**Hand-over note: cleaning robot for paint lines**

The customer runs the cleaning booths ahead of the spray booths in several paint shops, and repairs its machines itself. It wants a six-axis robot arm on its own pedestal, with two heads that blow CO2 snow at plastic parts and discharge them. It will take 400 a year.

**Work**
- Parts travel in pairs, 840 mm between centres, one head to each.
- Reach 2,010 mm from the swing axis to the wrist centre; 25 kg at the tool flange, heads included.
- Axis speeds, from the foot up: 210, 210, 265, 420, 420 and 885 degrees/s. Swing 180 degrees either way.
- With the heads on, the wrist bends 70 degrees down and 25 up, and twists 100 either way.
- The heads return to a taught place within 0.5 mm.

**Site**
- Dry, dusty booth, 10 to 40 °C, outside the explosion zone.
- Concrete floor. The foot must fit a bay of 650 by 700 mm; the shoulder axis belongs 800 to 1,050 mm above the floor.
- Arm, pedestal and heads together: 420 kg at most, for the shop's hoist.
- Liquid CO2 at 60 bar and air at 7 bar arrive at the foot. Each head takes 240 l/min of air at 6 bar.
- Hoses must not swing beside the arm or catch the part carriers.
- The controller stands apart and is not ours to design. The arm must hold still when power fails, and keep its position count.

**Repair**
Moving cables wear out first. Two fitters must be able to change them with the arm standing on its pedestal.

**Cost and maker**
Works cost should stay near €22,000, without controller. Our maker is a foundry with a machine shop. It cuts spur gears but cannot grind their teeth, and it cuts no other kind.

# The design

**Two metres of arm, and what it weighs on**

The worst case for shoulder (J2) and elbow (J3) is the arm stretched out level. I split the reach into 150 mm from the swing axis to the shoulder, a lower arm of 760, and a forearm of 1,082 that lies 200 above the elbow: 150 + 760 + √(1082² + 200²) = 2,010. A shorter forearm would unload the elbow, but would bring its housing, with the valves on top, out over the parts.

The payload alone asks 25 × 9.81 × (0.76 + 1.10 + 0.10) = 481 N m of J2. With the links I estimate 1,380 N m, and 620 at J3. So weight far out is what I pay for. The lower arm, elbow housing, upper arm and wrist body become A356 aluminium castings. With the same walls in iron, the lower arm alone would gain some 30 kg and ask about 115 N m more, which J2 doesn't have. Base and turret carry their weight straight down, so they are ductile iron.

At 400 a year, sand castings suit the cost aim: patterns are cheap, and cores give closed boxes. The lower arm is such a box, 90 deep and about 126 wide at its waist, with face walls of 14. If all of J1's peak of 1,050 N m twists it, the shear is 1.05e6 / (2 × 8,500 × 14) = 4.4 MPa where the box is closed; at the edges of its openings I estimate up to 27 MPa, still to be tested. Its cable windows never lie opposite the core holes, so no section is open on both faces.

**Three large drives from few parts**

J1 could have a hollow reducer with its motor beside it, and the cables straight up the middle. That would be a reducer for J1 only. I put the motor on the axis instead, so J1 and J2 share one cycloidal reducer of 131 to 1, and J1 and J3 share one 1.5 kW motor. The cost aim decides this. The price is a rolling cable loop round the base's post.

With about a fifth lost in the gears:
- J1: 7.2 × 131 gives 750 N m. Its peak, capped at 1,050 N m, speeds up the stretched arm, about 225 kg m², by 1,050 / 225 = 4.7 rad/s², so full speed takes 0.8 s.
- J2: 14 × 131 gives 1,460 N m against 1,380.
- J3: 7.2 × 111 gives 635 N m against 620. This is the thinnest margin.

Speeds fit the motors' 5,000 rpm: 35 × 131 = 4,585 for J1 and J2, and 44.17 × 111 = 4,903 for J3. The reducers' own main bearings carry these joints.

A fixed stop would cost J1 part of its full turn. So a dog under the turret pushes a slider 30 mm along a channel before it meets a urethane pad, at about 182 degrees. J2 and J3 have urethane buffers on cast lugs.

**Hoses through a turning wrist**

Two air hoses, two CO2 hoses and two ioniser cables must pass roll, bend and twist. Hung outside, they would swing. Putting all wrist motors behind the elbow and driving through nested tubes would fill the very space that the hoses need. So of these only J4's motor sits at the elbow, beside the axis. The J5 and J6 motors lie across the root of the fork and drive by toothed belts along its cheeks. A passage of 50 runs through J4, the rear of the upper arm and the flange, with a 32 mm outlet under the fork; in J4, a fixed tube of 25 bore keeps the hoses apart from the motor leads that wind round it.

J4 has a strain wave unit of 50 to 1 and a spur pair of 44 to 70 teeth, module 1.5. The unit's 39 N m becomes 62, and I rate it 60; 25 kg centred 50 mm beyond the flange ask 25 × 9.81 × 0.15 = 37, with the wrist about 40. As we can't grind flanks, a quench would leave its distortion in the teeth. I hob them in 42CrMo4 already tempered to 30 HRC, and make the mesh 20 wide. At the peak of 155 N m the tooth force is 155 / 0.0525 = 2.95 kN, and the root stress 2,950 / (20 × 1.5 × 0.4) = 246 MPa, which this steel bears. The flanks are worse off: 190 × 2.5 × √(2,950 / (20 × 66) × 114 / 70) = 906 MPa, where 30 HRC bears some 750 endlessly. How many such peaks they last is to be worked out, or J4's peak lowered. A bush with 0.12 of throw sets the play.

J5 has a strain wave unit of 80 to 1, again rated 60 N m against about 40. J6 needs a right angle round the hoses, so a 19-tooth bevel pinion turns a hollow ring gear of 32. We can't cut bevels, so this pair is bought, ground and lapped, and shims set it. J6 gives 1.27 × 21 × 32/19 = 45 N m before losses; I count on 34.

The two fork bores are cut from opposite sides, in line within a position tolerance of 0.08. So the J6 reducer settles on the wrist's ball bearing before its screws are tightened.

**The twin heads**

A 6061 flat bar, 920 by 100 by 15, carries the heads at 840. Each has a nozzle between two ionisers. CO2 expands through a 0.3 mm orifice into a thin tube, and air leaves by the ring gap round it. The tool weighs about 8.5 kg and has some 1.1 kg m² about J6, whose peak of 80 N m spins it up in 1.1 × 15.4 / 80 = 0.21 s.

The valves stand on the elbow, where their weight costs J2 less than at the wrist. The main air hose has a bore of 7: 480 l/min of free air is about 1 l/s at 7 bar, or 26 m/s. I expect to lose 1 bar.

**Cables, building and repair**

One trunk rolls round the J1 post, loops past J2 and J3 on the far side, and runs inside the lower arm between them. Its clamps in the base are reached from the turret's tub and through the connector opening, so the loop comes out with the arm standing. A split gland closes round the trunk after the plugs have passed its 40 mm hole. Every motor has a spring brake and an absolute encoder. The battery socket has two headers, so a new pack goes on before the old one comes off.

Base and turret are built as one unit and bolted to the welded pedestal. Lower arm, complete elbow, upper arm and wrist follow, then cables, covers and tool. Most plates are laser-cut, and round drive parts are turned. One M16 eye on the turret lifts the arm, tool off.

**Verdicts**

- Reach: met, 2,010 mm.
- 25 kg: not shown. The drives meet it by estimate only, J2 with 5 % and J3 with 2 % in hand, which lets the payload's centre lie up to 15 / 245 = 0.06 m beyond the flange. Both moments must be worked out from weighed links, and a larger motor chosen where they pass its rating. The structure is to be tested: at the 2,100 N m that J1's motor can reach, I estimate 60 MPa at the elbow housing's worst notch, about all that A356 bears endlessly. A crack there would drop the arm, so I set J1's torque limit in the controller at half, 1,050 N m. That leaves about 30 MPa there and 27 in the lower arm, and costs 0.4 s more to full speed.
- Speeds: met for each axis alone, but J4 and J5 have nothing in hand: their strain wave units turn at 70 × 50 × 70/44 = 5,568 and 70 × 80 = 5,600 rpm, and this size bears 5,600 in grease, but only 3,500 on average, which the work cycle must keep to. J6 also has to make up for J5's turning. With J5 at full speed against it, its motor's 6,000 rpm leave J6 768 degrees/s. I don't count that as a miss, as axis speeds are quoted one at a time, and alone J6 needs 147.5 × 32/19 × 21 = 5,217 rpm.
- Swing: met, 180 degrees either way.
- Wrist with heads: met, with controller limits of 80 down, 30 up and 120 either way, for 70, 25 and 100 asked. The hoses then twist (200 + 120) / 1.33 = 240 degrees a metre. They also bend on about 30 mm at worst, where I'd like 40. Their life is to be tested; if it is short, their path under the fork must be widened.
- Return within 0.5 mm: to be tested. With the heads pointing down, the jets lie 523 mm from J4's axis, and play there is 0.03 × 523 / 52.5 = 0.30 mm from J4 and 0.01 × 420 / 40 = 0.11 from J6. Simply added, these leave 0.09 for the six reducers and two belts, whose play is to be worked out; if it is more, each place must be approached from one side.
- Head spacing: met, 840 mm.
- Foot and shoulder: met, 550 by 600 mm in a bay of 650 by 700, and 410 + 505 = 915 mm, within 800 to 1,050.
- Mass: met, about 355 kg, which leaves 65 for larger stops.
- Air at the heads: to be tested.
- CO2: not shown. At 60 bar it boils at 22 °C, and liquid shut in at 40 °C can pass the valve's 80 bar. The line needs a relief valve, which isn't in the model yet, and its warming is to be worked out.
- Cleaning and discharge: to be tested on the customer's parts.
- Dust and 40 °C: the seals and the motors' heat are to be tested.
- Hoses: guided inside the lower arm and forearm, but open under the fork, at the heads and in the loops beside shoulder and elbow. Whether they swing or catch a carrier there is to be tested.
- Power failure: the battery keeps the position count. Every axis has a brake, but its hold under full load is to be tested.
- Cable change: provided for; the two-fitter job is to be tried.
- €22,000: not costed, which must be done before release. Shared drives, sand castings and unground spur gears serve it.

J4 to J6 have no hard stops and rely on the controller. The buffers of J1 to J3 take a run-on at teaching speed only; after a harder blow they are replaced and the castings inspected. That doesn't protect someone beyond a stop, so this need is missed: dog, slider, pads, buffers and lugs must be resized to halt the loaded arm from full speed, for J1 ½ × 225 × 3.67² = 1,515 J plus the push of its motor. The longer stroke this takes is to be worked out, and will add weight, also on the elbow, where J3 has only 635 - 620 = 15 N m to spare.

The model that follows doesn't have the larger stops or the CO2 relief valve yet. Please don't release the arm before it has both, and never run it without J1's torque limit set.

design.py (build123d, millimetres) builds the pieces and their assembly, and ends with product, the parts list, where each made piece names the folder of its shop programs. Its other words: bodies: what moves as one, the first standing still; joins: how the copies of a body hold; joints: a tree, each at 0 in the pose drawn; stops: copies that meet at the end of a range; couples: gears, screws, belts and cables; followers: pushed along until they touch; order: each copy with the way it comes from, and how far; show: about six seconds of the product at work; stands: false if it is held, hung or bolted down; mounted: what a wall, door or bench holds; pushed: stays until it is moved on; yearly: how many are made in a year; spec: the ratings, loads, sizes and flows of such a product; drives: what moves each axis; tools: tool points with their payload; unit: two parts of one bought reducer or screw; harnesses: wires and cables with their ends, holds and runs, cut to length; tolerances: datums, sizes and fits that matter, by piece. Part 1 of 5:

FILE: design.py
"""Six-axis hollow-wrist robot arm, reach 2010, on its pedestal, with a twin snow-cleaning tool."""
import math
from collections import namedtuple
from functools import cache

from build123d import *


# ---------------------------------------------------------------- axes and pose
PEDESTAL_H = 410
J2_AT = (-150, 505)  # ahead of J1, above the mounting face
LOWER_L = 760
ELBOW_RISE = 200
UPPER_L = 1082
FLANGE_L = 100
LEAN = 29
BEND = 65
PASSAGE = 50  # hose passage through upper arm and wrist

BASE = Pos(0, 0, PEDESTAL_H)
LOWER = BASE * Pos(J2_AT[0], 0, J2_AT[1]) * Rot(0, LEAN, 0)
ELBOW = LOWER * Pos(0, 0, LOWER_L) * Rot(0, -LEAN, 0)
UPPER = ELBOW * Pos(-UPPER_L, 0, ELBOW_RISE)
WRIST = UPPER * Rot(0, -90 - BEND, 0)

DRAFT = 1.5
STOCK = 3  # machining stock on castings
LEAD = 0.6  # lead-in chamfer of seats
EDGE_BREAK = 0.5  # on open cut edges of pieces that are not tumbled
PLAY = 0.04  # off the diameter of a spigot
PITCH = {3: 0.5, 4: 0.7, 5: 0.8, 6: 1, 8: 1.25, 10: 1.5, 12: 1.75, 16: 2}
CLEAR = {3: 3.4, 4: 4.5, 5: 5.5, 6: 6.6, 8: 9, 10: 11, 12: 13.5, 16: 18}
HEAD = {3: 5.5, 4: 7, 5: 8.5, 6: 10, 8: 13, 10: 16, 12: 18, 16: 24}
SOCKET = {3: 2.5, 4: 3, 5: 4, 6: 5, 8: 6, 10: 8, 12: 10, 16: 14}
CUT = Mode.SUBTRACT
O = (0, 0)


# ---------------------------------------------------------------- sketches and features
# A side is named by the way it looks ("+Y"); a point on it is given by the other two coordinates.
def way(up):
    return Vector(*(int(up[0] + "1") * (axis == up[1]) for axis in "XYZ"))


def spot(up, level, p=O):
    xyz = list(p)
    xyz.insert("XYZ".index(up[1]), level)
    return Vector(*xyz)


def on(up, level, p=O, spin=0):
    """The place on a side whose z looks out of it."""
    return Plane(spot(up, level, p), way("+Y" if up[1] == "X" else "+X"), way(up)).location * Rot(0, 0, spin)


def polar(r, angle, at=O):
    return at[0] + r * math.cos(math.radians(angle)), at[1] + r * math.sin(math.radians(angle))


def ring(n, d, start=0, at=O):
    return [polar(d / 2, start + 360 * k / n, at) for k in range(n)]


def grid(w, h, at=O):
    return [(at[0] + i * w / 2, at[1] + j * h / 2) for i, j in ((-1, -1), (1, -1), (1, 1), (-1, 1))]


# An outline runs anticlockwise round arcs (u, v, r) that tangents join; a negative r is a hollow.
def disc(d, at=O):
    return [(*at, d / 2)]


def oblong(u0, v0, u1, v1, r):
    return [(u0 + r, v0 + r, r), (u1 - r, v0 + r, r), (u1 - r, v1 - r, r), (u0 + r, v1 - r, r)]


def centred(w, h, at, r):
    return oblong(at[0] - w / 2, at[1] - h / 2, at[0] + w / 2, at[1] + h / 2, r)


def slot(a, b, width):
    return disc(width, a) + disc(width, b)


def rounded(*corners):
    """The outline of a polygon whose corners (u, v, r) are rounded."""
    arcs = []
    for before, (u, v, r), after in zip(corners[-1:] + corners, corners, corners[1:] + corners):
        a, b = ((Vector(*p[:2]) - Vector(u, v)).normalized() for p in (before, after))
        turn = b.cross(a).Z
        centre = Vector(u, v) + (a + b) * (r / abs(turn))
        arcs.append((centre.X, centre.Y, math.copysign(r, turn)))
    return arcs


def grown(arcs, by):
    return [(u, v, r + by) for u, v, r in arcs]


def sweeps(arcs):
    """Each arc of an outline with the angles at which it starts and ends."""
    normals = [math.degrees(math.atan2(b[1] - a[1], b[0] - a[0]) - math.acos((a[2] - b[2]) / math.dist(a[:2], b[:2]))) for a, b in zip(arcs, arcs[1:] + arcs)]
    return [((u, v), r, a, a + ((b - a) % 360 if r > 0 else -((a - b) % 360))) for (u, v, r), a, b in zip(arcs, normals[-1:] + normals, normals)]


def sketch(arcs, up="+Z", level=0):
    if len(arcs) == 1:
        return Face(Wire.make_circle(arcs[0][2], Plane(on(up, level, arcs[0][:2]))))
    runs = [[spot(up, level, polar(r, t, at)) for t in (a, (a + b) / 2, b)] for at, r, a, b in sweeps(arcs)]
    return Face(Wire([e for run, after in zip(runs, runs[1:] + runs) for e in (Edge.make_three_point_arc(*run), Edge.make_line(run[2], after[0]))]))


def prism(arcs, up, foot, top):
    return Solid.extrude(sketch(arcs, up, foot), spot(up, top) - spot(up, foot))


def slab(arcs, up, foot, top, edge=0, draft=DRAFT):
    """A drafted boss: it has the outline at its top, where its edge is rounded, and widens to its foot."""
    spread = abs(top - foot) * math.tan(math.radians(draft))
    solid = Solid.make_loft([sketch(grown(arcs, spread), up, foot).outer_wire(), sketch(arcs, up, top).outer_wire()], ruled=True)
    rim = [e for e in solid.edges() if abs((e.center() - spot(up, top)).dot(way(up))) < 0.01]
    return solid.fillet(edge, rim) if edge else solid


def both_ways(arcs, near, parting, far, edge=0):
    """A body drafted to both sides of a parting across Y."""
    return slab(arcs, "+Y", parting, near, edge).fuse(slab(arcs, "+Y", parting, far, edge))


def blend(body, r, where=lambda p: True):
    """Fillets the seam that the last feature has made."""
    fillet([e for e in body.edges(Select.NEW) if where(e.center())], r)


def chamfered(profile):
    """The points (r, z) of a turned profile, given as (diameter, z) or (diameter, z, chamfer)."""
    points, out = [Vector(p[0] / 2, p[1]) for p in profile], []
    for given, before, p, after in zip(profile, points[-1:] + points, points, points[1:] + points):
        out += [p + (q - p).normalized() * given[2] for q in (before, after)] if len(given) > 2 else [p]
    return [(p.X, p.Y) for p in out]


def half_section(profile):
    return Face(Wire.make_polygon([(r, 0, z) for r, z in chamfered(profile)]))


def turned(profile, place=Location()):
    return Solid.revolve(half_section(profile), 360, Axis.Z).moved(place)


def tube(bore, d, z0, z1):
    return [(bore, z0), (d, z0), (d, z1), (bore, z1)]


Holes = namedtuple("Holes", "up level points d depth kind thread pitch", defaults=("drill", 0, 0))
Seat = namedtuple("Seat", "up level at d top cored lead", defaults=(0, LEAD))  # a bore down to level; cored: already open inside
Pocket = namedtuple("Pocket", "up level arcs top cutter")
Contour = namedtuple("Contour", "up level arcs top cutter")  # cut round the outside
Facing = namedtuple("Facing", "up level box stock", defaults=(STOCK,))
Notches = namedtuple("Notches", "up level runs width top")  # each runs from outside the piece to its round end


def tapped(up, level, points, m, thread, drilled=0, pitch=0):
    pitch = pitch or PITCH[m]
    return Holes(up, level, points, m, drilled or thread + 3 * pitch, "tap", thread, pitch)


def clearance(up, level, points, m, depth):
    return Holes(up, level, points, CLEAR[m], depth + 1)


def removed(f):
    """The metal that a machined feature takes away."""
    sign = int(f.up[0] + "1")
    if isinstance(f, Facing):
        return [prism(oblong(*f.box, 1), f.up, f.level, f.level + sign * (f.stock + 2))]
    if isinstance(f, Pocket):
        return [prism(f.arcs, f.up, f.level, f.top + sign * 2)]
    if isinstance(f, Notches):
        return [prism(slot(*ends, f.width), f.up, f.level, f.top + sign * 2) for ends in f.runs]
    if isinstance(f, Contour):
        return [prism(grown(f.arcs, f.cutter), f.up, f.level, f.top + sign * 2) - prism(f.arcs, f.up, f.level, f.top + sign * 2)]
    if isinstance(f, Seat):
        h, mouth = abs(f.top - f.level), f.d + 2 * f.lead
        rim = [(f.d, h - f.lead), (mouth, h)] if f.lead else []
        return [turned([(0, 0), (f.d, 0), *rim, (mouth, h + 0.5), (0, h + 0.5)], on(f.up, f.level, f.at))]
    core = f.d - f.pitch
    point = core / 2 * math.tan(math.radians({"flat": 0, "spot": 31}.get(f.kind, 20)))
    thread = [(f.d, -f.thread), (core, -f.thread)] if f.thread else []
    return [turned([(0, 0.5), (f.d, 0.5), *thread, (core, -f.depth), (0, -f.depth - point)], on(f.up, f.level, p)) for p in f.points]


def machine(features, *places):
    """Cuts faces, seats and holes into the piece that is being built."""
    for f in features.values():
        add([metal.moved(place) for place in places or [Location()] for metal in removed(f)], mode=CUT)


def gear_sketch(teeth, level):
    """Involute teeth of 20 degrees, the first on +x."""
    pitch_r = MODULE * teeth / 2
    base_r, root_r, tip_r = pitch_r * math.cos(PRESSURE), pitch_r - 1.25 * MODULE, pitch_r + MODULE
    start_r = max(base_r, root_r)
    flank = [(r, math.degrees(half_tooth(teeth, r))) for r in (start_r + (tip_r - start_r) * share for share in FLANK)]
    edges = []
    for k in range(teeth):
        mid, step = 360 * k / teeth, 360 / teeth
        for side in (-1, 1):
            edges.append(Edge.make_spline([Vector(*polar(r, mid + side * a), level) for r, a in flank]))
            if start_r > root_r:
                edges.append(Edge.make_line(*((*polar(r, mid + side * flank[0][1]), level) for r in (root_r, start_r))))
        edges.append(Edge.make_three_point_arc(*((*polar(tip_r, mid + a), level) for a in (-flank[-1][1], 0, flank[-1][1]))))
        edges.append(Edge.make_three_point_arc(*((*polar(root_r, mid + a), level) for a in (flank[0][1], step / 2, step - flank[0][1]))))
    return Face(Wire(edges))


def half_tooth(teeth, r):
    """Half the angle that a tooth fills at radius r, in radians."""
    angle = math.acos(min(1, MODULE * teeth / 2 * math.cos(PRESSURE) / r))
    return (math.pi / 2 - BACKLASH / MODULE) / teeth + math.tan(PRESSURE) - PRESSURE - math.tan(angle) + angle


# ---------------------------------------------------------------- sizes of the drives
MODULE, PRESSURE, FLANK = 1.5, math.radians(20), (0, 0.05, 0.2, 0.4, 0.7, 1)
BACKLASH, BEVEL_BACKLASH = 0.015, 0.005  # off each tooth of the hobbed J4 pair and the lapped J6 pair, once bush and shims are set
Reducer = namedtuple("Reducer", "d pilot flange case_m case_pcd face out_d out_m out_pcd ratio")
LARGE = Reducer(238, 202, 22, 10, 220, 72, 180, 12, 140, 131)  # J1 and J2
MEDIUM = Reducer(189, 160, 20, 8, 175, 54, 134, 10, 104, 111)  # J3
PILOT_L = 14
SERVO_SQUARE, SERVO_SPIGOT, SERVO_PCD, SERVO_FLANGE = 130, 110, 145, 12
SERVO_SHAFT, SERVO_SHAFT_L = 22, 32
SHORT_STATOR, LONG_STATOR, BRAKE_L, ENCODER_L = 62, 92, 48, 40
SMALL_SQUARE, SMALL_SPIGOT, SMALL_PCD, SMALL_FLANGE = 60, 50, 70, 6
SMALL_SHAFT, SMALL_SHAFT_L, SMALL_STATOR, SMALL_BRAKE, SMALL_ENCODER = 14, 26, 72, 32, 22
SMALL_SOCKETS = 37  # the connector block, behind the flange
UNIT_BODY, UNIT_D, UNIT_FLANGE, UNIT_PCD, UNIT_FACE = 66, 85, 7, 78, 14  # the three wrist reducers
CUP_D, CUP_L, WAVE_FLANGE = 63.5, 20, 31  # J4 and J5: size 25 strain wave gears, whose cup makes the unit longer
J5_SCREW_SEAT = WAVE_FLANGE - 5  # the heads lie under the flange's face, clear of the belt
UNIT_BOSS, UNIT_HOLES, UNIT_DOWELS = 16, [polar(21, side + a) for side in (0, 180) for a in (-45, 0, 45)], [(0, 21)]
J4_RATIO, J5_RATIO, J6_RATIO = 50, 80, 21
J4_WHEEL_Z, J4_PINION_Z, J6_RING_Z, J6_PINION_Z = 70, 44, 32, 19
BEVEL_MODULE, BEVEL_FACE = 2.5, 12
BUSH_D, BUSH_L, BUSH_THROW, COLLAR_D, COLLAR_T = 70, 12, 0.12, 90, 5  # turning the eccentric bush by its collar moves the J4 pinion into its wheel
BELT_PITCH, BELT_W, PULLEY_Z = 5, 9, 24
CLAMP_W, CLAMP_T, CLAMP_H, CLAMP_PITCH, HOSE_CLAMP_H, NUT_PLATE_T = 50, 20, 35, 38, 20, 5
TRUNK_D, ARM_TRUNK_D, BRANCH_D, TOOL_TRUNK_D, TOOL_BRANCH_D, WRIST_LEADS_D = 25, 21, 14, 17, 12, 7.5  # each clamp is a little under its bundle
CLIP_T, CLIP_EYE = 1.6, (13, 6)
WASHER = {6: (6.4, 12, 1.6), 8: (8.4, 16, 1.6), 10: (10.5, 20, 2), 12: (13, 24, 2.5), 16: (17, 30, 3)}  # ISO 7089, 300 HV
MARK = (11, 24, 0.5)  # plate with the tick of an axis's zero
DIMPLE = {"zero dimple": Holes("+Z", 0, [O], 3, 1.5, "spot")}
CORD, GROOVE_W, GROOVE_DEPTH = 2, 2.7, 1.6  # O-rings are squeezed by a fifth
CARRIER_RING = 36
STOP_Y, SHOULDER_BUFFER, ELBOW_BUFFER = 118, (50, 20, 12), (30, 12, 8)  # diameter, height, stud
STOP_CUTS, ELBOW_STOP_CUTS = ({"buffer thread": tapped("+Z", 0, [O], 8, stud + 2, stud + 4)} for *_, stud in (SHOULDER_BUFFER, ELBOW_BUFFER))


def stop_place(x, z, tilt):
    return Pos(x, STOP_Y, z) * Rot(0, tilt, 0)


def stop_lug(place, buffer, root, rib):
    """A cast seat for a buffer, with a rib that carries the blow straight on."""
    r = buffer[0] / 2 + 1
    return prism(oblong(-r, -24, r, 0, 2), "+Y", root - STOP_Y, r).fuse(prism(oblong(-r / 3, -rib, r / 3, -10, 2), "+Y", root - STOP_Y, r - 5)).moved(place)


def case_holes(unit, at=O):
    return ring(12, unit.case_pcd, 15, at)


def carrier_holes(unit, at=O):
    return ring(12, unit.out_pcd, 15, at)


def unit_holes(at=O):
    return ring(12, UNIT_PCD, 0, at)


def clamp_holes(at, spin=0):
    return ring(2, CLAMP_PITCH, spin, at)


def grease_port(up, level, points, depth):
    return tapped(up, level, points, 10, 10, depth, 1)


# ---------------------------------------------------------------- base
FOOT_W, FOOT_T, FOOT_HOLES, FOOT_DOWELS = 375, 22, grid(335, 335), [(-130, -170), (130, -170)]
DRUM_D, DRUM_H, DRUM_BORE, FLOOR_T = 366, 160, 350, 22
BOX_END, BOX_HALF, BOX_H = 312, 142, 131
J1_SEAT = 175  # where the reducer's case meets the turret
J1_FACE = J1_SEAT - LARGE.face
POST_D, POST_TOP, POST_ROOF = 196, J1_FACE + 4, J1_FACE - 22
LOOP_R, LOOP_ANGLE, LOOP_ROOF = 149, -22, 204  # where the rolling loop of the harness is clamped to the turret
LOOP_CLAMP = polar(LOOP_R, LOOP_ANGLE)
PAD_FACE, PAD_CLAMP = 128, (-35, 49)  # its other clamp faces the connector opening
SLIDER_X, SLIDER_Z, SLIDER, SLIDER_NOSE, SLIDER_TRAVEL = 209, 126, (35, 48, 14.7), (22, 35), 30  # the J1 stop gives way until 182 degrees
STOP_TOP, STOP_PAD_L, DOG_W, DOG_Z = 141, 20, 24, 149
STOP_END = SLIDER[1] / 2 + SLIDER_TRAVEL + STOP_PAD_L
STOP_SCREWS = [(211, -92), (234, -30), (234, 30), (211, 92)]
PLATE_SCREWS = [(y, z) for y in (-134, 134) for z in (18, 66, 114)]
BATTERY_BOX_AT, BATTERY_BOX, LID_POST_L = (284, -36), (50, 200, 73), 75
LID_SCREWS = [(270, -124), (298, 52)]
BATTERY_AT, BATTERY_HOLE, BATTERY_FLOOR = (284, -60), (284, 28), BOX_H - 2  # the box stands in a recess
EARTH_AT, EARTH_FACE, LOCK_WASHER_T, LUG_T = (150, 20), FLOOR_T - 1, 0.6, 1  # earth seats are masked and stay bare
GREASE_WINDOW = (45, 55)  # for the J1 grease hose
BASE_CUTS = {
    "underside": Facing("-Z", 0, (-195, -195, 322, 195)),
    "carrier screw seats": Holes("-Z", POST_ROOF - 8, carrier_holes(LARGE), 20, 8, "flat"),
    "earth thread": tapped("-Z", 0, [EARTH_AT], 5, FLOOR_T + 1),
    "post top": Seat("+Z", POST_TOP, O, POST_D + 8, POST_TOP + STOCK, 160, 0),
    "carrier seat": Seat("+Z", J1_FACE, O, LARGE.out_d, POST_TOP),
    "carrier screw holes": clearance("+Z", J1_FACE, carrier_holes(LARGE), LARGE.out_m, 25),
    "grease inlet": tapped("+Z", J1_FACE, [O], 10, 27, 30, 1),
    "bolt seats": Holes("+Z", FOOT_T + 2, FOOT_HOLES, 32, 2, "flat"),
    "bolt holes": clearance("+Z", FOOT_T, FOOT_HOLES, 16, FOOT_T),
    "dowel holes": Holes("+Z", FOOT_T + 2, FOOT_DOWELS, 12, FOOT_T + 3, "ream"),
    "earth seat": Holes("+Z", FLOOR_T, [EARTH_AT], 20, FLOOR_T - EARTH_FACE, "flat"),
    "stop face": Pocket("+Z", STOP_TOP, oblong(185, -110, 251, 110, 11), STOP_TOP + 2, 20),
    "stop channel": Pocket("+Z", SLIDER_Z, centred(SLIDER[0] + 0.4, 2 * STOP_END, (SLIDER_X, 0), 6.5), STOP_TOP, 12),
    "stop cover threads": tapped("+Z", STOP_TOP, STOP_SCREWS, 8, 14),
    "battery box recess": Pocket("+Z", BATTERY_FLOOR, grown(centred(*BATTERY_BOX[:2], BATTERY_BOX_AT, 4.2), 0.3), BOX_H, 8),
    "lid threads": tapped("+Z", BATTERY_FLOOR, LID_SCREWS, 5, 17, 22),
    "battery threads": tapped("+Z", BATTERY_FLOOR, ring(2, 74, 90, BATTERY_AT), 4, 6.5),
    "battery socket thread": tapped("+Z", BATTERY_FLOOR, [BATTERY_HOLE], 16, 15, 0, 1.5),
    "connector face": Facing("+X", BOX_END, (-150, -4, 150, 134), 7),
    "plate threads": tapped("+X", BOX_END, PLATE_SCREWS, 5, 12),
    "clamp threads": tapped("+X", PAD_FACE, clamp_holes(PAD_CLAMP, 90), 5, 12),
}


def base_body():
    with BuildPart() as body:
        add(slab(disc(DRUM_D), "+Z", -STOCK, DRUM_H, 2, 1.2))
        flank = [(50, -173, 5), (150, -BOX_HALF, 150), (BOX_END + 2, -BOX_HALF, 5)]
        add(slab(rounded(*flank, *((x, -y, r) for x, y, r in flank[::-1])), "+Z", -STOCK, BOX_H, 4, 1.2))
        blend(body, 6)
        add(slab(oblong(-FOOT_W / 2, -FOOT_W / 2, FOOT_W / 2, FOOT_W / 2, 10), "+Z", -STOCK, FOOT_T + 2, 2))
        blend(body, 8, lambda p: p.Z > FOOT_T + 1.9)
        add(slab(oblong(140, -104, 245, 104, 10), "+Z", BOX_H - 1, STOP_TOP + 2))  # boss of the J1 stop
    return body.part


def base_rooms():
    """The ring for the harness loop with the connector box, and the hollow under the post."""
    hollow = slab(disc(168), "+Z", -30, POST_ROOF - 2, 4)
    with BuildPart() as room:
        add(slab(disc(DRUM_BORE), "+Z", DRUM_H + 30, FLOOR_T, 5, 0))
        add(slab(disc(POST_D), "+Z", 0, POST_TOP + STOCK, 2), mode=CUT)
        blend(room, 12, lambda p: p.Z < FLOOR_T + 1)
        add(prism(oblong(-126, FLOOR_T, 126, BOX_H - 13, 8), "+X", 114, 190))
        add(prism(oblong(-126, 14, 126, BOX_H - 13, 8), "+X", 190, BOX_END + 40))
        add(slab(oblong(84, PAD_CLAMP[0] - 14, PAD_FACE, PAD_CLAMP[0] + 14, 4), "+Z", 0, PAD_CLAMP[1] + 29, 3, 0), mode=CUT)  # pad of the loop's clamp
        add(slab(disc(LARGE.out_d - 2 * STOCK), "+Z", POST_TOP + 10, J1_FACE + STOCK))
        add(prism(disc(30, GREASE_WINDOW), "+X", 50, 104) - hollow)
    return [room.part, hollow]


def make_base():
    with BuildPart() as base:
        add(base_body())
        add(base_rooms(), mode=CUT)
        machine(BASE_CUTS)
    return base.part


# ---------------------------------------------------------------- turret
RIM_D, RIM_Z, RIM_TOP, DOME_D, DOME_TOP = 448, 164, 179, 378, 215
TUB_NEAR, TUB_FAR, TUB_TOP, TUB_FLOOR, TUB_WALL = -115, 198, 282, 222, 11
TUB = rounded((-144, TUB_NEAR, 24), (192, TUB_NEAR, 22), (222, -20, 150), (206, 92, 150), (104, TUB_FAR, 60), (-70, TUB_FAR, 40), (-186, 50, 30), (-186, -30, 40))
CHEEK_R, CHEEK_NEAR, CHEEK_FAR, DISH_FLOOR, CHEEK_PARTING = 130, -8, 80, 10, 40
J2_MOTOR_FACE, J2_SEAT = 3, 55
J1_MOTOR_FACE, MOTOR_BASE_Z, MOTOR_BASE_SPIGOT = 275, 203, 170
MOTOR_BASE_SCREWS = ring(6, 186, 30)
DECK_SCREWS = [(150, -102), (196, 55), (152, 128)]
LASHING_EYES = [(180, -94), (22, -100)]  # for tying down in transport only
LOOP_SCREWS, LOOP_SEAT = clamp_holes(LOOP_CLAMP, LOOP_ANGLE), TUB_FLOOR - STOCK  # the heads bear on spot faces
TUB_CLAMP, TUB_CLAMP_ANGLE = polar(153, 32), 32
BRANCH_CLAMP, BRANCH_CLAMP_ANGLE = (108, -62), -70
MAST_AT, MAST_FACE, MAST_T, MAST_SCREWS = (0, 328), 200, 5, ring(2, 40, 0, (0, 260))  # carries the clamp of the J2 loop
J2_STOPS = [stop_place(14, 357, 3), stop_place(-126, 305, -53)]  # a degree past each end of the range
ZERO_BLOCK_TOP, ZERO_BLOCK_SCREW = 677, (-162, 662)
# The arm is hoisted by one M16 eye bolt (700 kg) on top of the cheek. With J2 at -15, J3 at -75 and the tool off, its centre of mass lies right below
LIFT_EYE, LIFT_CUTS = Pos(-142, DISH_FLOOR, ZERO_BLOCK_TOP) * Rot(DRAFT, 0, 0) * Pos(0, 18), {"lifting thread": tapped("+Z", 0, [O], 16, 30)}
J1_ZERO = Rot(0, 0, -15)
J1_DIMPLE = J1_ZERO * on("+X", RIM_D / 2, (0, RIM_Z + 5))
TURRET_CUTS = {
    "J1 case seat": Seat("-Z", J1_SEAT, O, 348, J1_SEAT - STOCK, 190, 0),
    "J1 pilot": Seat("-Z", MOTOR_BASE_Z, O, LARGE.pilot, J1_SEAT, 160),
    "motor base bore": Seat("-Z", TUB_FLOOR + 1, O, MOTOR_BASE_SPIGOT, MOTOR_BASE_Z, 160, GROOVE_W),  # an O-ring lies in its chamfer
    "J1 case threads": tapped("-Z", J1_SEAT, case_holes(LARGE), LARGE.case_m, 21),
    "motor base threads": tapped("-Z", MOTOR_BASE_Z, MOTOR_BASE_SCREWS, 6, 13),
    "J2 case seat": Seat("+Y", J2_SEAT, J2_AT, LARGE.d + 4, CHEEK_FAR, 190, 0),
    "J2 pilot": Seat("+Y", J2_SEAT - PILOT_L - 2, J2_AT, LARGE.pilot, J2_SEAT, 96),
    "J2 case threads": tapped("+Y", J2_SEAT, case_holes(LARGE, J2_AT), LARGE.case_m, 21, 48),
    "mast face": Facing("+Y", MAST_FACE, (-34, 236, 34, 286)),
    "mast threads": tapped("+Y", MAST_FACE, MAST_SCREWS, 6, 18),
    "J2 motor face": Seat("-Y", J2_MOTOR_FACE, J2_AT, 172, J2_MOTOR_FACE - STOCK, 96, 0),
    "J2 motor pilot": Seat("-Y", J2_MOTOR_FACE + 8, J2_AT, SERVO_SPIGOT, J2_MOTOR_FACE, 96),
    "J2 motor threads": tapped("-Y", J2_MOTOR_FACE, ring(4, SERVO_PCD, 45, J2_AT), 8, 16),
    "J2 grease inlet": grease_port("-Y", J2_MOTOR_FACE, [polar(77, 84, J2_AT)], 38),
    "zero block thread": tapped("-Y", DISH_FLOOR, [ZERO_BLOCK_SCREW], 10, 15),
    "side pad": Facing("-Y", TUB_NEAR - 4, (-126, 218, 16, 286)),
    "side pad threads": tapped("-Y", TUB_NEAR - 4, grid(92, 30, (-60, 253)), 8, 18),
    "deck threads": tapped("+Z", TUB_TOP, DECK_SCREWS, 5, 12),
    "dog threads": tapped("+Z", RIM_TOP, [polar(208, a) for a in range(90, 330, 30) if a != 180], 8, 18),  # a further dog, screwed on here, narrows the swing
    "lashing threads": tapped("+Z", TUB_TOP + 4, LASHING_EYES, 12, 22),
    "tub clamp threads": tapped("+Z", TUB_FLOOR, clamp_holes(TUB_CLAMP, TUB_CLAMP_ANGLE) + clamp_holes(BRANCH_CLAMP, BRANCH_CLAMP_ANGLE), 5, 12),
    "loop clamp seats": Holes("+Z", TUB_FLOOR, LOOP_SCREWS, 10, TUB_FLOOR - LOOP_SEAT, "flat"),
    "loop clamp holes": clearance("+Z", LOOP_SEAT, LOOP_SCREWS, 5, LOOP_SEAT - LOOP_ROOF),
}


@cache
def turret_cheek():
    """The dished cheek, with its leg and the front wall that sweeps down to the tub."""
    outline = [(*J2_AT, CHEEK_R), (-174, 275, -30), (-138, 216, 6), (-82, 216, 6), (-46, 372, -30)]
    dish = [(*J2_AT, CHEEK_R - 11), (-174, 275, -43), (-121, 236, 10), (-20, 236, 10), (-20, 400, 10), (-28, 432, -8)]
    with BuildPart() as cheek:
        add(slab(outline, "+Y", CHEEK_PARTING, CHEEK_FAR, 3, 0))
        add(prism(outline, "+Y", TUB_NEAR + 1, CHEEK_PARTING))
        add(prism(rounded((-160, 270, 2), (TUB_NEAR - 6, 270, 2), (CHEEK_NEAR, 470, 150), (CHEEK_NEAR, 700, 2), (-160, 700, 2)), "+X", -300, 0), mode=CUT)
        blend(cheek, 3, lambda p: p.Z > 275)
        add(slab(dish, "+Y", TUB_NEAR - 1, DISH_FLOOR, 3, 0), mode=CUT)
        add(prism(oblong(-70, 400, 0, 474, 6), "+Y", TUB_NEAR, DISH_FLOOR), mode=CUT)  # the rim ends above the motor's plug
        add(slab(disc(188, J2_AT), "+Y", DISH_FLOOR + 1, J2_MOTOR_FACE - STOCK, 3, 10))  # motor boss
        blend(cheek, 4)
        add(slab(rounded((-128, 229, 8), (-92, 229, 8), (-92, 372, 8), (-190, 372, 8), (-128, 290, 20)), "+Y", DISH_FLOOR - 1, 64, 5), mode=CUT)
        add(slab(oblong(-194, 620, -124, ZERO_BLOCK_TOP, 4), "+Y", 70, DISH_FLOOR, 2))  # block for the zeroing gauge
        add(slab(oblong(J2_AT[0] - 6, 597, J2_AT[0] + 6, 629, 3), "+Y", DISH_FLOOR + 1, CHEEK_NEAR + 4, 2))  # rib under it
        add(slab(rounded((-184, 214, 4), (-140, 214, 4), (-140, 290, 4), (-184, 350, 4)), "+Y", -8, -24, 3))  # gusset
        add(prism(rounded((-90, 214, 4), (74, 214, 4), (74, 285, 30), (-33, 560, 4), (-90, 520, 4)), "+Y", 68, CHEEK_FAR))  # web behind the J1 motor
        add([stop_lug(place, SHOULDER_BUFFER, CHEEK_FAR - 6, rib) for place, rib in zip(J2_STOPS, (142, 153))])
    return cheek.part


@cache
def turret_body():
    with BuildPart() as body:
        add(slab(disc(RIM_D), "+Z", RIM_Z, RIM_TOP, 3))
        add(slab(disc(DOME_D), "+Z", RIM_TOP, DOME_TOP, 22, 6))
        fillet([e for e in body.edges().filter_by(GeomType.CIRCLE) if abs(e.center().Z - RIM_TOP) < 0.01 and e.radius < 200], 6)
        add(slab(TUB, "+Z", RIM_Z + 2, TUB_TOP, 2, 1.2))
        blend(body, 4, lambda p: p.X < 190 and p.Y < 0 and p.Z > RIM_TOP - 0.1)
        add(slab(grown(TUB, -TUB_WALL - 1), "+Z", TUB_TOP + 1, TUB_FLOOR, 5), mode=CUT)
        add([slab(disc(20, p), "+Z", TUB_FLOOR - 1, TUB_TOP) for p in DECK_SCREWS])
        add([slab(disc(26, p), "+Z", TUB_FLOOR - 1, TUB_TOP + 4, 2) for p in LASHING_EYES])
        add(slab(slot((80, 150), (74, 220), 56), "+Z", TUB_TOP + 1, TUB_FLOOR + 8, 5), mode=CUT)  # notch for the harness
        add(prism(oblong(-29, 242, 29, 278, 6), "+Y", TUB_FAR - 4, MAST_FACE + STOCK))  # pad of the cable mast
        add(slab(oblong(-120, 224, 10, 280, 10), "+Y", TUB_NEAR + 3, TUB_NEAR - 4 - STOCK))  # side pad
        add(slab(centred(DOG_W, DOG_W, (-SLIDER_X, 0), 3), "+Z", RIM_Z + 1, DOG_Z, 1))  # dog of the J1 stop
        add(turret_cheek())
    return body.part


def turret_rooms():
    """The underside with its ring and riser for the harness, and the J2 gear chamber."""
    seat, step = J1_SEAT - STOCK, MOTOR_BASE_Z - STOCK
    with BuildPart() as under:
        revolve(half_section([(0, RIM_Z - 30), (352, RIM_Z - 30), (352, LOOP_ROOF, 6), (256, LOOP_ROOF, 6), (250, seat, 2), (196, seat), (196, step), (164, step), (164, TUB_FLOOR + 1), (0, TUB_FLOOR + 1)]), Axis.Z)
        add(prism(slot(polar(LOOP_R - 14, LOOP_ANGLE), polar(LOOP_R + 14, LOOP_ANGLE), 30), "+Z", RIM_Z - 30, LOOP_ROOF))  # bay of the loop's clamp
        add(prism(slot(polar(LOOP_R, -9), polar(LOOP_R, 19), 40), "+Z", 190, TUB_FLOOR + 1))
    face = J2_SEAT + STOCK
    return [under.part, turned([(0, -165), (100, -165), (100, face - 16), (196, face - 16), (196, face), (236, face), (236, CHEEK_FAR + 55), (0, CHEEK_FAR + 55)], on("+Y", 0, J2_AT))]


def make_turret():
    with BuildPart() as turret:
        add(turret_body())
        add(turret_rooms(), mode=CUT)
        machine(TURRET_CUTS)
        machine(STOP_CUTS, *J2_STOPS)
        machine(LIFT_CUTS, LIFT_EYE)
        machine(DIMPLE, J1_DIMPLE)
    return turret.part


# ---------------------------------------------------------------- lower arm
ARM_NEAR, ARM_PARTING, ARM_FAR, ARM_WALL = 90, 135, 180, 14
ARM_TOP = (0, LOWER_L)
ARM = [(0, 0, 118), (366, 275, -300), (363, 590, -300), (*ARM_TOP, 93), (-363, 590, -300), (-366, 275, -300)]
J3_MOTOR_FACE, J3_SEAT = -45, 55
J2_FACE, J3_FACE = J2_SEAT + LARGE.face, J3_SEAT + MEDIUM.face
J2_HEADS, J3_HEADS = J2_FACE + 22, J3_FACE + 22
HUB_FLOORS = (J2_HEADS + 2, ARM_PARTING + 0.5)
CAP_LARGE, CAP_SMALL = ((0, 297), 62), ((0, 452), 48)  # core holes; the caps are 8 wider
ARM_CLAMPS = [(0, 170), (0, 604)]
ARM_WINDOWS = [slot(*ring(2, 16, 90, (0, z)), 42) for z in (230, 545)]  # short, and never opposite a core hole, so that the beam stays a box in torsion
SHOULDER_COVER_SCREWS, TOP_COVER_SCREWS = ring(4, 190, 45), ring(4, 146, 45)
J2_MARK, J3_MARK, MARK_BOSS, HORN_FACE, HORN_SCREW = (-15, 168), (43, 603), ARM_NEAR - 8, 112, (92, 673)
LOWER_ARM_CUTS = {
    "J2 carrier seat": Seat("-Y", J2_FACE, O, LARGE.out_d, J2_FACE - 5),
    "J3 carrier seat": Seat("-Y", J3_FACE, ARM_TOP, MEDIUM.out_d, J3_FACE - 5),
    "large cap bore": Seat("-Y", ARM_NEAR + ARM_WALL + 1, *CAP_LARGE, ARM_NEAR, 52),
    "small cap bore": Seat("-Y", ARM_NEAR + ARM_WALL + 1, *CAP_SMALL, ARM_NEAR, 38),
    "accessory threads": tapped("-Y", ARM_NEAR - 1, grid(118, 106, (0, 342)), 8, 14),
    "plate threads": tapped("-Y", ARM_NEAR, [(-25, 385), (25, 385)], 6, ARM_WALL + 2),
    "horn thread": tapped("-Y", HORN_FACE, [HORN_SCREW], 8, 14),
    "J2 grease outlet": tapped("-Y", J2_FACE, [O], 10, 28, 30, 1),
    "J3 grease outlet": tapped("-Y", J3_FACE, [ARM_TOP], 10, 29, 31, 1),
    "J2 screw seats": Holes("+Y", HUB_FLOORS[0], carrier_holes(LARGE), 25, HUB_FLOORS[0] - J2_HEADS, "flat"),
    "J3 screw seats": Holes("+Y", HUB_FLOORS[1], carrier_holes(MEDIUM, ARM_TOP), 21, HUB_FLOORS[1] - J3_HEADS, "flat"),
    "J2 screw holes": clearance("+Y", J2_HEADS, carrier_holes(LARGE), LARGE.out_m, 22),
    "J3 screw holes": clearance("+Y", J3_HEADS, carrier_holes(MEDIUM, ARM_TOP), MEDIUM.out_m, 22),
    "cover threads": tapped("+Y", ARM_FAR, SHOULDER_COVER_SCREWS + [(x, z + LOWER_L) for x, z in TOP_COVER_SCREWS], 4, 10),
    "clamp threads": tapped("+Y", ARM_FAR, [p for at in ARM_CLAMPS for p in clamp_holes(at)], 5, 12),
}


@cache
def lower_arm_body():
    with BuildPart() as body:
        add(both_ways(ARM, ARM_NEAR, ARM_PARTING, ARM_FAR, 11))
        add(slab(disc(LARGE.pilot + 6), "+Y", ARM_NEAR - 1, J2_FACE - 5, 3), mode=CUT)
        add(slab(disc(MEDIUM.pilot + 5, ARM_TOP), "+Y", ARM_NEAR - 1, J3_FACE - 5, 3), mode=CUT)
        add(slab(disc(168), "+Y", ARM_FAR + 1, HUB_FLOORS[0], 3), mode=CUT)
        add(slab(disc(130, ARM_TOP), "+Y", ARM_FAR + 1, HUB_FLOORS[1], 3), mode=CUT)
        add(slab(oblong(-36, 148, 28, 198, 12), "+Y", ARM_NEAR + 1, MARK_BOSS, 5, 20))  # boss of the zero mark
        blend(body, 5)
        add([slab(disc(18, p), "+Y", ARM_PARTING, ARM_NEAR - 1, 2) for p in LOWER_ARM_CUTS["accessory threads"].points])
        swell = slab(rounded((-50, -10, 18), (26, -10, 18), (26, 70, 60), (-4, 160, 16), (-50, 160, 16)), "+Y", 34, 0, 14, 14)
        add(Pos(0, ARM_NEAR + 1, 495) * Rot(9, 0, 0) * swell)  # the swell that rises to the elbow
        blend(body, 8)
        add(both_ways(rounded((50, 668, 4), (96, 650, 4), (110, 682, 4), (64, 706, 4)), HORN_FACE, ARM_PARTING, 158, 2))  # horn for the upper J3 buffer
    return body.part


def lower_arm_rooms():
    """The hollow of the beam, with prints through the cap holes and the cable windows."""
    side = [(71, 116, 14), (48, 240, 200), (48, 590, 200), (58, 668, 14)]  # the walls are thickest where the J2 buffers strike
    with BuildPart() as room:
        add(both_ways(rounded(*side, *((-x, z, r) for x, z, r in side[::-1])), ARM_NEAR + ARM_WALL, ARM_PARTING, ARM_FAR - ARM_WALL, 8))
        add([slab(disc(22, p), "+Y", ARM_NEAR, ARM_NEAR + 24, 3) for p in LOWER_ARM_CUTS["accessory threads"].points], mode=CUT)
        add([slab(disc(d - 2 * STOCK, at), "+Y", ARM_NEAR + ARM_WALL + 3, ARM_NEAR - 25) for at, d in (CAP_LARGE, CAP_SMALL)])
        add([slab(window, "+Y", ARM_FAR - ARM_WALL - 3, ARM_FAR + 25) for window in ARM_WINDOWS])
    return [room.part]


def make_lower_arm():
    with BuildPart() as arm:
        add(lower_arm_body())
        add(lower_arm_rooms(), mode=CUT)
        machine(LOWER_ARM_CUTS)
    return arm.part


# ---------------------------------------------------------------- elbow housing
J4_AXIS = (0, ELBOW_RISE)
J4_DRIVE = (MODULE * (J4_WHEEL_Z + J4_PINION_Z) / 2, ELBOW_RISE)
BUSH_AT = (J4_DRIVE[0], J4_DRIVE[1] - BUSH_THROW)
ELBOW_R, ELBOW_FLAT, NECK_HALF = 110, 72, 40
NECK_NEAR_WALL, NECK_FAR_WALL = 18, 22  # they carry the upper arm's side load past the user window and the gland
ELBOW_HEAD = [(0, 0, ELBOW_R), (92, ELBOW_FLAT - 7, 8), (-80, ELBOW_FLAT - 7, 8)]
BARREL_D, BARREL_FRONT, BARREL_REAR, BARREL_FLAT = 156, -295, -105, 34
POD_FRONT, POD_FACE = -264, -215  # gear case on the far side
POD = rounded((-10, 132, 20), (138, 132, 26), (138, 268, 26), (-10, 268, 20))
J4_BEARING, J4_OUTER_PCD, J4_INNER_PCD = (57, 140, 26), 126, 74  # bedded on liquid gasket
J4_LEDGE, J4_SEAL_AT, J4_SEAL = BARREL_FRONT + J4_BEARING[2], -228, (55, 68, 8)
J4_THROAT = 114  # the J4 wheel goes in through it
J4_WALL_BACK = J4_SEAL_AT + 15  # the wall that carries the seal is cored out from behind
J3_MOTOR_SPIN = 13
USER_FACE = J3_MOTOR_FACE
USER_PLATE = rounded((-162, -2, 8), (-116, -4, 6), (-116, 76, 6), (-218, 94, 8), (-220, 52, 10))
USER_SCREWS = [(-210, 84), (-211, 56), (-157, 6), (-124, 5), (-124, 68)]
USER_SOCKET, AIR_PORTS = (-156, 56), [(-192, 68), (-140, 24)]
USER_WINDOW = [(*AIR_PORTS[0], 10), (*AIR_PORTS[1], 12), (-152, 54, 20)]
GLAND_AT, J3_LEAD_HOLE = (-175, 90), (84, -8)
GLAND_FACE, GLAND_HOLE, GLAND_FLANGE, GLAND_T, GLAND_GRID = NECK_HALF - 1.5, 40, (48, 60), 7, (28, 46)  # the plugs pass the open hole, and the gland's halves then close round the trunk
ELBOW_LUGS = ring(6, 82)  # in the J3 gear chamber; the casting is screwed to its fixture through these
J3_STOPS = [stop_place(-222, 66, 180), stop_place(-80, 93, 45)]  # for the arm's flank and its horn, just past each end of the range
J3_DIMPLE = Rot(0, math.degrees(math.atan2(J3_MARK[0], J3_MARK[1] - LOWER_L)), 0) * Pos(0, 34, ELBOW_R)
BARREL_RING_D, J4_MARK_ANGLE = 160, 109
RING_CUTS, RING_HOLES = {"hole": Holes("+Z", 0, [O], 4, 4, "spot")}, [Pos(BARREL_FRONT + 6, 0, ELBOW_RISE) * Rot(a, 0, 0) * Pos(0, 0, BARREL_RING_D / 2) for a in range(61, 86, 8)]
REAR_CAP_SCREWS = [polar(58, a) for a in (75, 120, 165, 195, 240, 285)]
# The tool's hoses run through J4 inside a tube that stands out from the rear cap; the wrist leads wind round its outside
GUIDE_D, GUIDE_BORE, GUIDE_L, GUIDE_SEAT = 28, 25, 375, 12
GUIDE_CLIP_X, GUIDE_EYE, GUIDE_EYE_ANGLE = -150, 19, 57  # in line with the clip in the upper arm when J4 is at zero
VALVE_WAY, VALVE_WAY_D = (-12, -29), 24  # where the valves' leads and hoses leave the barrel
MOTOR_COVER_SCREWS = ring(2, 124, 90)
POST_SCREWS = [(-38, -24), (-4, -24)]
ELBOW_CUTS = {
    "lug holes": clearance("+Y", 12, ELBOW_LUGS, 6, 14),
    "J3 case seat": Seat("+Y", J3_SEAT, O, MEDIUM.d + 17, J3_SEAT + STOCK, 140, 0),
    "J3 pilot": Seat("+Y", J3_SEAT - PILOT_L - 2, O, MEDIUM.pilot, J3_SEAT, 96),
    "J3 case threads": tapped("+Y", J3_SEAT, case_holes(MEDIUM), MEDIUM.case_m, 18),
    "gland seat": Pocket("+Y", GLAND_FACE, centred(GLAND_FLANGE[0] + 4, GLAND_FLANGE[1] + 14, GLAND_AT, 11), NECK_HALF, 20),
    "gland hole": Seat("+Y", 26, GLAND_AT, GLAND_HOLE, GLAND_FACE),
    "gland threads": tapped("+Y", GLAND_FACE, grid(*GLAND_GRID, GLAND_AT), 4, 12),
    "J4 lead hole": Holes("+Y", BARREL_FLAT, [(-137, 166)], 32, 14, "flat"),
    "J4 grease ports": grease_port("+Y", 138, [(-241, 170), (-241, 230)], 15),
    "J3 motor face": Pocket("-Y", J3_MOTOR_FACE, grown(ELBOW_HEAD, 3), J3_MOTOR_FACE - STOCK, 20),
    "J3 motor pilot": Seat("-Y", J3_MOTOR_FACE + 8, O, SERVO_SPIGOT, J3_MOTOR_FACE, 96),
    "J3 motor threads": tapped("-Y", J3_MOTOR_FACE, ring(4, SERVO_PCD, 45 - J3_MOTOR_SPIN), 8, 17),
    "accessory threads": tapped("-Y", J3_MOTOR_FACE, [(-92, 34), (88, 40), (84, -48)], 8, 22),
    "J3 lead hole": Holes("-Y", J3_MOTOR_FACE, [J3_LEAD_HOLE], 24, 20, "flat"),  # runs on past the cored wall and its fillet
    "user plate face": Pocket("-Y", USER_FACE, grown(USER_PLATE, 4), USER_FACE - STOCK, 16),
    "user plate threads": tapped("-Y", USER_FACE, USER_SCREWS, 4, 9),
    "front face": Facing("-X", BARREL_FRONT, (-84, 116, 84, 284)),
    "J4 bearing seat": Seat("-X", J4_LEDGE, J4_AXIS, J4_BEARING[1], BARREL_FRONT, 110),
    "J4 throat": Seat("-X", POD_FRONT + 12, J4_AXIS, J4_THROAT, J4_LEDGE, J4_THROAT - 2 * STOCK),
    "J4 seal seat": Seat("-X", J4_SEAL_AT + J4_SEAL[2], J4_AXIS, J4_SEAL[1], J4_SEAL_AT, 56),
    "J4 bearing threads": tapped("-X", J4_LEDGE, ring(8, J4_OUTER_PCD, 22.5, J4_AXIS), 6, 13),
    "rear face": Seat("+X", BARREL_REAR, J4_AXIS, 144, BARREL_REAR + STOCK, 46, 0),
    "rear cap threads": tapped("+X", BARREL_REAR, [(y, z + ELBOW_RISE) for y, z in REAR_CAP_SCREWS], 5, 14),
    "J4 drive face": Seat("+X", POD_FACE, J4_DRIVE, 90, POD_FACE + STOCK, 0, 0),
    "J4 drive bore": Seat("+X", J4_SEAL_AT - 1, BUSH_AT, BUSH_D, POD_FACE),
    "J4 drive threads": tapped("+X", POD_FACE, unit_holes(BUSH_AT), 4, 10.2, 11.2),
    "motor cover threads": tapped("+X", POD_FACE - 1, [(y + J4_DRIVE[0], z + ELBOW_RISE) for y, z in MOTOR_COVER_SCREWS], 5, 12, POD_FACE - POD_FRONT),
    "post seat": Pocket("+Z", ELBOW_FLAT, oblong(-60, -56, 18, -2, 9), ELBOW_FLAT + 3, 16),
    "post threads": tapped("+Z", ELBOW_FLAT, POST_SCREWS, 6, 13),
    "J3 grease inlet seat": Holes("+Z", ELBOW_FLAT + 3, [(30, -26)], 16, 3, "flat"),
    "J3 grease inlet": grease_port("+Z", ELBOW_FLAT, [(30, -26)], 38),
    "top threads": tapped("+Z", 295, [(x, y) for x in (-236, -161) for y in (-20, 20)], 8, 14),
}


@cache
def elbow_body():
    neck = [(0, 0, ELBOW_R - 3), (80, 55, 12), (-62, 150, -80), (-160, 180, 16), (-272, 180, 16), (-266, 120, 24)]
    axis = on("+X", 0, J4_AXIS, 90)
    with BuildPart() as body:
        add(turned(tube(0, BARREL_D, BARREL_FRONT - STOCK, -80), axis))
        add(both_ways(neck, -NECK_HALF, 0, NECK_HALF, 14))
        blend(body, 10)
        add(turned([(0, BARREL_REAR + STOCK), (136, BARREL_REAR + STOCK), (136, -112), (166, -130), (166, -70), (0, -70)], axis), mode=CUT)
        add(turned([(0, BARREL_FRONT - STOCK), (BARREL_RING_D, BARREL_FRONT - STOCK), (BARREL_RING_D, -277), (152, -271), (0, -271)], axis))
        add(prism(oblong(BARREL_FLAT, 124, 120, 300, 1), "+X", POD_FACE - 1, 0), mode=CUT)  # room for the J4 motor
        add(prism(POD, "+X", POD_FRONT, POD_FACE - 1))
        add(prism(disc(88, J4_DRIVE), "+X", POD_FACE - 2, POD_FACE + STOCK))
        add(both_ways(ELBOW_HEAD, J3_MOTOR_FACE - STOCK, 0, 44, 6))
        add(slab(disc(MEDIUM.d + 7), "+Y", 0, J3_SEAT + STOCK))  # ring for the reducer's case
        add(slab(USER_PLATE, "+Y", 0, USER_FACE - STOCK))
        add(stop_lug(J3_STOPS[0], ELBOW_BUFFER, 10, 70))
        seat = rounded((-135, 69, 3), *((*tuple((J3_STOPS[1] * Pos(u, 0)).position)[::2], 2) for u in (14, -18)), (-135, 102, 3))
        add(Solid.make_loft([sketch(rounded((-148, 50, 3), (-96, 50, 2), (-100, 78, 2), (-148, 104, 12)), "+Y", 24).outer_wire(), sketch(seat, "+Y", 84).outer_wire()], ruled=True))
        add(prism(seat, "+Y", 84, STOP_Y + 16))
        add(slab(slot((-112, 64), (-78, 56), 32), "+Y", 24, 50, 4))  # web from this lug to the ring
        add([slab(slot((x, -20), (x, 20), 22), "+Z", 266, 295, 4, 5) for x in (-236, -161)])  # bosses for a wire feeder
        blend(body, 3)
    return body.part

def elbow_rooms():
    """The J4 gear case, the cable way through barrel, neck and head, and the J3 gear chamber."""
    axis = on("+X", 0, J4_AXIS)
    head, neck = [(0, 0, ELBOW_R - 12), (92, 12, 8)], [(-68, 138, -85), (-166, 150, 10), (-194, 150, 9), (-218, 124, -12), (-250, 100, 9)]
    with BuildPart() as room:
        add(turned([(0, J4_WALL_BACK), (138, J4_WALL_BACK, 5), (138, -128), (120, -117), (0, -117)], axis))
        add(prism(oblong(BARREL_FLAT - 8, 100, 120, 300, 1), "+X", -220, 0), mode=CUT)
        add(both_ways(head + neck, NECK_NEAR_WALL - NECK_HALF, 0, NECK_HALF - NECK_FAR_WALL, 6))
        add(slab(head + [(-80, 0, 20)], "+Y", 0, -31, 6))
        add(prism(disc(124), "+Y", -40, 40), mode=CUT)  # sleeve round the input gear
        add(slab(USER_WINDOW, "+Y", -14, USER_FACE - 28))
        add(slab(disc(GLAND_HOLE + 1, GLAND_AT), "+Y", 14, ELBOW_CUTS["gland hole"].level + 1, draft=10))  # the gland hole is milled into this cored mouth
        add(turned([(0, -330), (134, -330), (134, J4_LEDGE - STOCK), (J4_THROAT - 2 * STOCK, J4_LEDGE - STOCK), (J4_THROAT - 2 * STOCK, -240), (60, -240), (60, -200), (PASSAGE, -200), (PASSAGE, -70), (0, -70)], axis))
        add(prism([(0, ELBOW_RISE, 62), (112, 158, 14), (112, 242, 14)], "+X", POD_FRONT + 10, J4_SEAL_AT))
        add(Pos(0, 0, ELBOW_RISE) * prism(disc(PASSAGE - 2) + disc(VALVE_WAY_D + 4, VALVE_WAY), "+X", -120, -70))
    face = J3_SEAT + STOCK
    chamber = turned([(0, -75), (100, -75), (100, face - 16), (154, face - 16), (154, face + 25), (0, face + 25)], on("+Y", 0))
    return [room.part, chamber.cut(*(prism(slot((x, z), (1.4 * x, 1.4 * z), 16), "+Y", -2, 12) for x, z in ELBOW_LUGS))]


def make_elbow_housing():
    with BuildPart() as housing:
        add(elbow_body())
        add(elbow_rooms(), mode=CUT)
        machine(ELBOW_CUTS)
        machine(ELBOW_STOP_CUTS, *J3_STOPS)
        machine(RING_CUTS, *RING_HOLES)
        machine(DIMPLE, J3_DIMPLE)
    return housing.part


# ---------------------------------------------------------------- upper arm, from the wrist centre back
ROOT_X, ROOT_T, ROOT_D, ROOT_PILOT = 750, 12, 154, 100
ROOT_SCREWS = [polar(67, side + sign * a) for side in (0, 180) for sign in (1, -1) for a in (43, 58)]
ROOT_SEAT, ROOT_PAD_Z, ROOT_STEPS = ROOT_X - ROOT_T - 1, 35, {"outer": (40, 28.5), "inner": (27, 39.5)}  # pads under the washers, milled from the sides in two steps
ROOT_DOWELS = [(0, -62)]  # captive between two blind holes
FORK_GAP, FORK_FLOOR, FORK_FACE, FORK_RIM = 54, 66, 94, 9
FAR_FLOOR, FAR_FACE = FORK_FLOOR + CUP_L, FORK_FACE + CUP_L  # the far cheek is deeper for the J5 reducer
GASKET_T, GASKET_SET, SCREW_SHOULDER_D = 3, 2, 5  # the shoulders of the cheek screws set the foam's squeeze
CHEEK = [(0, 0, 52), (190, -324, -300), (354, -6, 18), (354, 60, 18), (186, -22, 100)]
CHEEK_COVER = grown(CHEEK, 0.5)
CHEEK_SCREWS = [polar(47.5, a) for a in (125, 180, 235)] + [(110, 63.5), (110, -29), (194, 73.5), (194, -19.5), (280, 73.5), (280, -19.5), (367.5, 27)]
SIDE_PAD, SIDE_FACE = slot((448, 0), (695, 0), 74), 59
SIDE_SCREWS = [(x, z) for x in (446, 494, 574, 654, 702) for z in (-31, 31)]
J5_BELT, J6_BELT, WRIST_MOTOR_Z = 235, 315, 36  # centre distances
J5_MOTOR, J6_MOTOR = ((math.sqrt(c * c - WRIST_MOTOR_Z ** 2), WRIST_MOTOR_Z) for c in (J5_BELT, J6_BELT))
MOTOR_PLATE_GRID = (81, 40)
ARM_POSTS, POST_T, ARM_LUGS = [(588, 23), (644, 38)], 12, [(x, -5) for x, _ in (J5_MOTOR, J6_MOTOR)]  # the casting is screwed to its fixture through these
CLIP_FACE, CLIP_SCREW = ARM_POSTS[0][1] - POST_T / 2, (ARM_POSTS[0][0], 4)  # the wrist leads are clamped to the front post
BULKHEAD_X, BULKHEAD_HOLES = 414, [(33, 10), (-33, 10)]  # the motor leads leave the sealed motor box through grommets
LEAD_WAYS = [(5.8, 5), (4.8, -5)]  # bore and height in the grommet of the power and the encoder lead
HOSE_OUTLET, OUTLET_D = Pos(450, 0, 0) * Rot(0, -121, 0), 42
J5_DIMPLE = on("-X", -CHEEK[0][2] - 1, (-FORK_GAP - 4, 0))


def fork_side(up, motor, floor, face):
    s, name = int(up[0] + "1"), "far" if up[0] == "+" else "near"
    return {
        f"{name} cheek face": Facing(up, s * face, (-58, -58, 378, 84)),
        f"{name} belt pocket": Pocket(up, s * floor, grown(CHEEK, -FORK_RIM), s * face, 16),
        **({"far reducer seat": Seat(up, FORK_FLOOR, O, UNIT_D + 0.6, floor, 0, 0)} if floor > FORK_FLOOR else {}),
        f"{name} reducer bore": Seat(up, s * (FORK_GAP - 1), O, UNIT_BODY, s * FORK_FLOOR),
        f"{name} side pad": Pocket(up, s * SIDE_FACE, grown(SIDE_PAD, 0.5), s * (SIDE_FACE + 14), 20),
        **{f"{name} {half} {step} root seat": Pocket(up, s * y, centred(19, 84 - z, (ROOT_SEAT - 9.5, side * (84 + z) / 2), 8.5), s * top, 16)
           for half, side in (("upper", 1), ("lower", -1)) for (step, (y, z)), top in zip(ROOT_STEPS.items(), (70, 62))},
        f"{name} reducer threads": tapped(up, s * FORK_FLOOR, unit_holes(), 4, 14),
        f"{name} motor plate threads": tapped(up, s * floor, grid(*MOTOR_PLATE_GRID, motor), 4, 8),
        f"{name} cheek cover threads": tapped(up, s * face, CHEEK_SCREWS, 4, 9),
        f"{name} side cover threads": tapped(up, s * SIDE_FACE, SIDE_SCREWS, 4, 9),
    }


UPPER_ARM_CUTS = {
    **fork_side("+Y", J5_MOTOR, FAR_FLOOR, FAR_FACE),
    **fork_side("-Y", J6_MOTOR, FORK_FLOOR, FORK_FACE),
    "lug holes": clearance("+Y", 8, ARM_LUGS, 6, 12),
    **{f"post {k} holes": clearance("+Y", y + POST_T / 2, [(x, -16), (x, 16)], 5, POST_T) for k, (x, y) in enumerate(ARM_POSTS, 1)},
    "clip thread": tapped("-Y", CLIP_FACE, [CLIP_SCREW], 5, POST_T + 2),
    "root face": Facing("+X", ROOT_X, (-80, -80, 80, 80)),
    "root pilot": Seat("+X", ROOT_X - 4, O, ROOT_PILOT, ROOT_X, PASSAGE),
    "root screw holes": clearance("+X", ROOT_X, ROOT_SCREWS, 8, ROOT_X - ROOT_SEAT),
    "root dowel holes": Holes("+X", ROOT_X, ROOT_DOWELS, 8, 11, "ream"),
}


@cache
def upper_arm_body():
    spine = rounded((380, -40, 15), (600, -40, 300), (748, -78, 15), (748, 75, 15), (380, 75, 15))
    collar = rounded((350, 8, 2), (745, 8, 2), (745, 44, 2), (436, 44, 70), (386, 92, 16), (366, 46, 40), (350, 22, 2))
    with BuildPart() as body:
        revolve(sketch(collar), Axis.X)
        add(both_ways(spine, -26, 0, 26, 12))
        blend(body, 10, lambda p: p.Z > 20 and math.hypot(p.Y, p.Z) > 30)
        add(prism(disc(ROOT_D), "+X", ROOT_X - ROOT_T, ROOT_X + STOCK))
        add(prism(disc(ROOT_D), "+X", ROOT_SEAT - STOCK, ROOT_X - ROOT_T) - prism(centred(2 * ROOT_D, 2 * ROOT_PAD_Z, O, 1), "+X", 0, ROOT_X))
        add(both_ways(SIDE_PAD, -SIDE_FACE - STOCK, 0, SIDE_FACE + STOCK))
        near, far = FORK_FACE + STOCK, FAR_FACE + STOCK
        add(slab(CHEEK, "+Y", 0, -near).fuse(slab(CHEEK, "+Y", 0, far, 0, math.degrees(math.atan(math.tan(math.radians(DRAFT)) * near / far)))))
        loft([sketch(oblong(-w, -20, w, top, r), "+X", x) for x, w, top, r in ((366, 92, 76, 14), (388, 72, 75, 30), (412, 30, 72, 24))])  # shoulders of the fork
    return body.part


def upper_arm_rooms():
    """The gap of the fork, the motor box, and behind its bulkhead the beam's hollow with the hose outlet."""
    pocket = grown(CHEEK, -FORK_RIM - STOCK)
    with BuildPart() as room:
        add([prism(oblong(-48, -11, 48, 62, 16), "+X", 345, 392), prism(oblong(-20, 16, 20, 58, 10), "+X", 390, 408)])
        add(turned(tube(0, OUTLET_D + 16, 0, 150), HOSE_OUTLET), mode=CUT)
        add(prism(oblong(J5_MOTOR[0] - 30, -16, J6_MOTOR[0] + 38, 71, 6), "+Y", -FORK_GAP, FORK_GAP + CUP_L))
        add([prism(oblong(x - 33.5, -12, x + 33.5, 68, 4), "+Y", -FORK_FLOOR - 4, FAR_FLOOR + 4) for x, _ in (J5_MOTOR, J6_MOTOR)])
        add([prism(pocket, "+Y", -FORK_FLOOR - STOCK, -FORK_FACE - 25), prism(pocket, "+Y", FORK_FLOOR + STOCK, FAR_FACE + 25) - prism(oblong(180, 0, 400, FAR_FLOOR + STOCK, 2), "+Z", -60, 90)])
        add([turned([(0, 380), (24, 380), (24, BULKHEAD_X), (30, BULKHEAD_X), (30, 445), (0, 445)], on("+X", 0, p)) for p in BULKHEAD_HOLES])
        add([prism(disc(PASSAGE), "+X", 428, 690), prism(disc(PASSAGE + 6), "+X", 690, ROOT_X + 35)])
        add(both_ways(grown(SIDE_PAD, -7), -45, 0, 45, 6))
        add(both_ways(grown(SIDE_PAD, -12), -SIDE_FACE - 25, 0, SIDE_FACE + 25))
        add(both_ways(oblong(425, 10, 725, 67, 12), -18, 0, 18, 6))
        add(turned(tube(0, OUTLET_D, 0, 150), HOSE_OUTLET))
        add([prism(centred(14, POST_T, at, 3), "+Z", -50, 80) for at in ARM_POSTS], mode=CUT)
        add([prism(slot((x, z), (x, z - 15), 16), "+Y", -4, 8) for x, z in ARM_LUGS], mode=CUT)
    return [room.part, prism(rounded((-80, -FORK_GAP, 4), (184, -FORK_GAP, 48), (184, FORK_GAP, 48), (-80, FORK_GAP, 4)), "+Z", -85, 110)]


def make_upper_arm():
    with BuildPart() as arm:
        add(upper_arm_body())
        add(upper_arm_rooms(), mode=CUT)
        machine(UPPER_ARM_CUTS)
        machine(DIMPLE, J5_DIMPLE)
    return arm.part


# ---------------------------------------------------------------- wrist body, z toward the flange
WRIST_D, WRIST_REAR, WRIST_FRONT, WRIST_HALF = 104, -38, 84, FORK_FLOOR - UNIT_FACE
J6_BEARING, J5_BEARING, LINER_D = (70, 86, 8), (50, 65, 7), 56
CAP_GAP, FLANGE_GAP, MESH_SHIM = 0.4, 0.8, 0.5  # cap and flange bear on the J6 bearing alone, with any shim from 0.3 to 0.7
J5_FLOAT = 0.3  # the J5 ball bearing floats along its axis
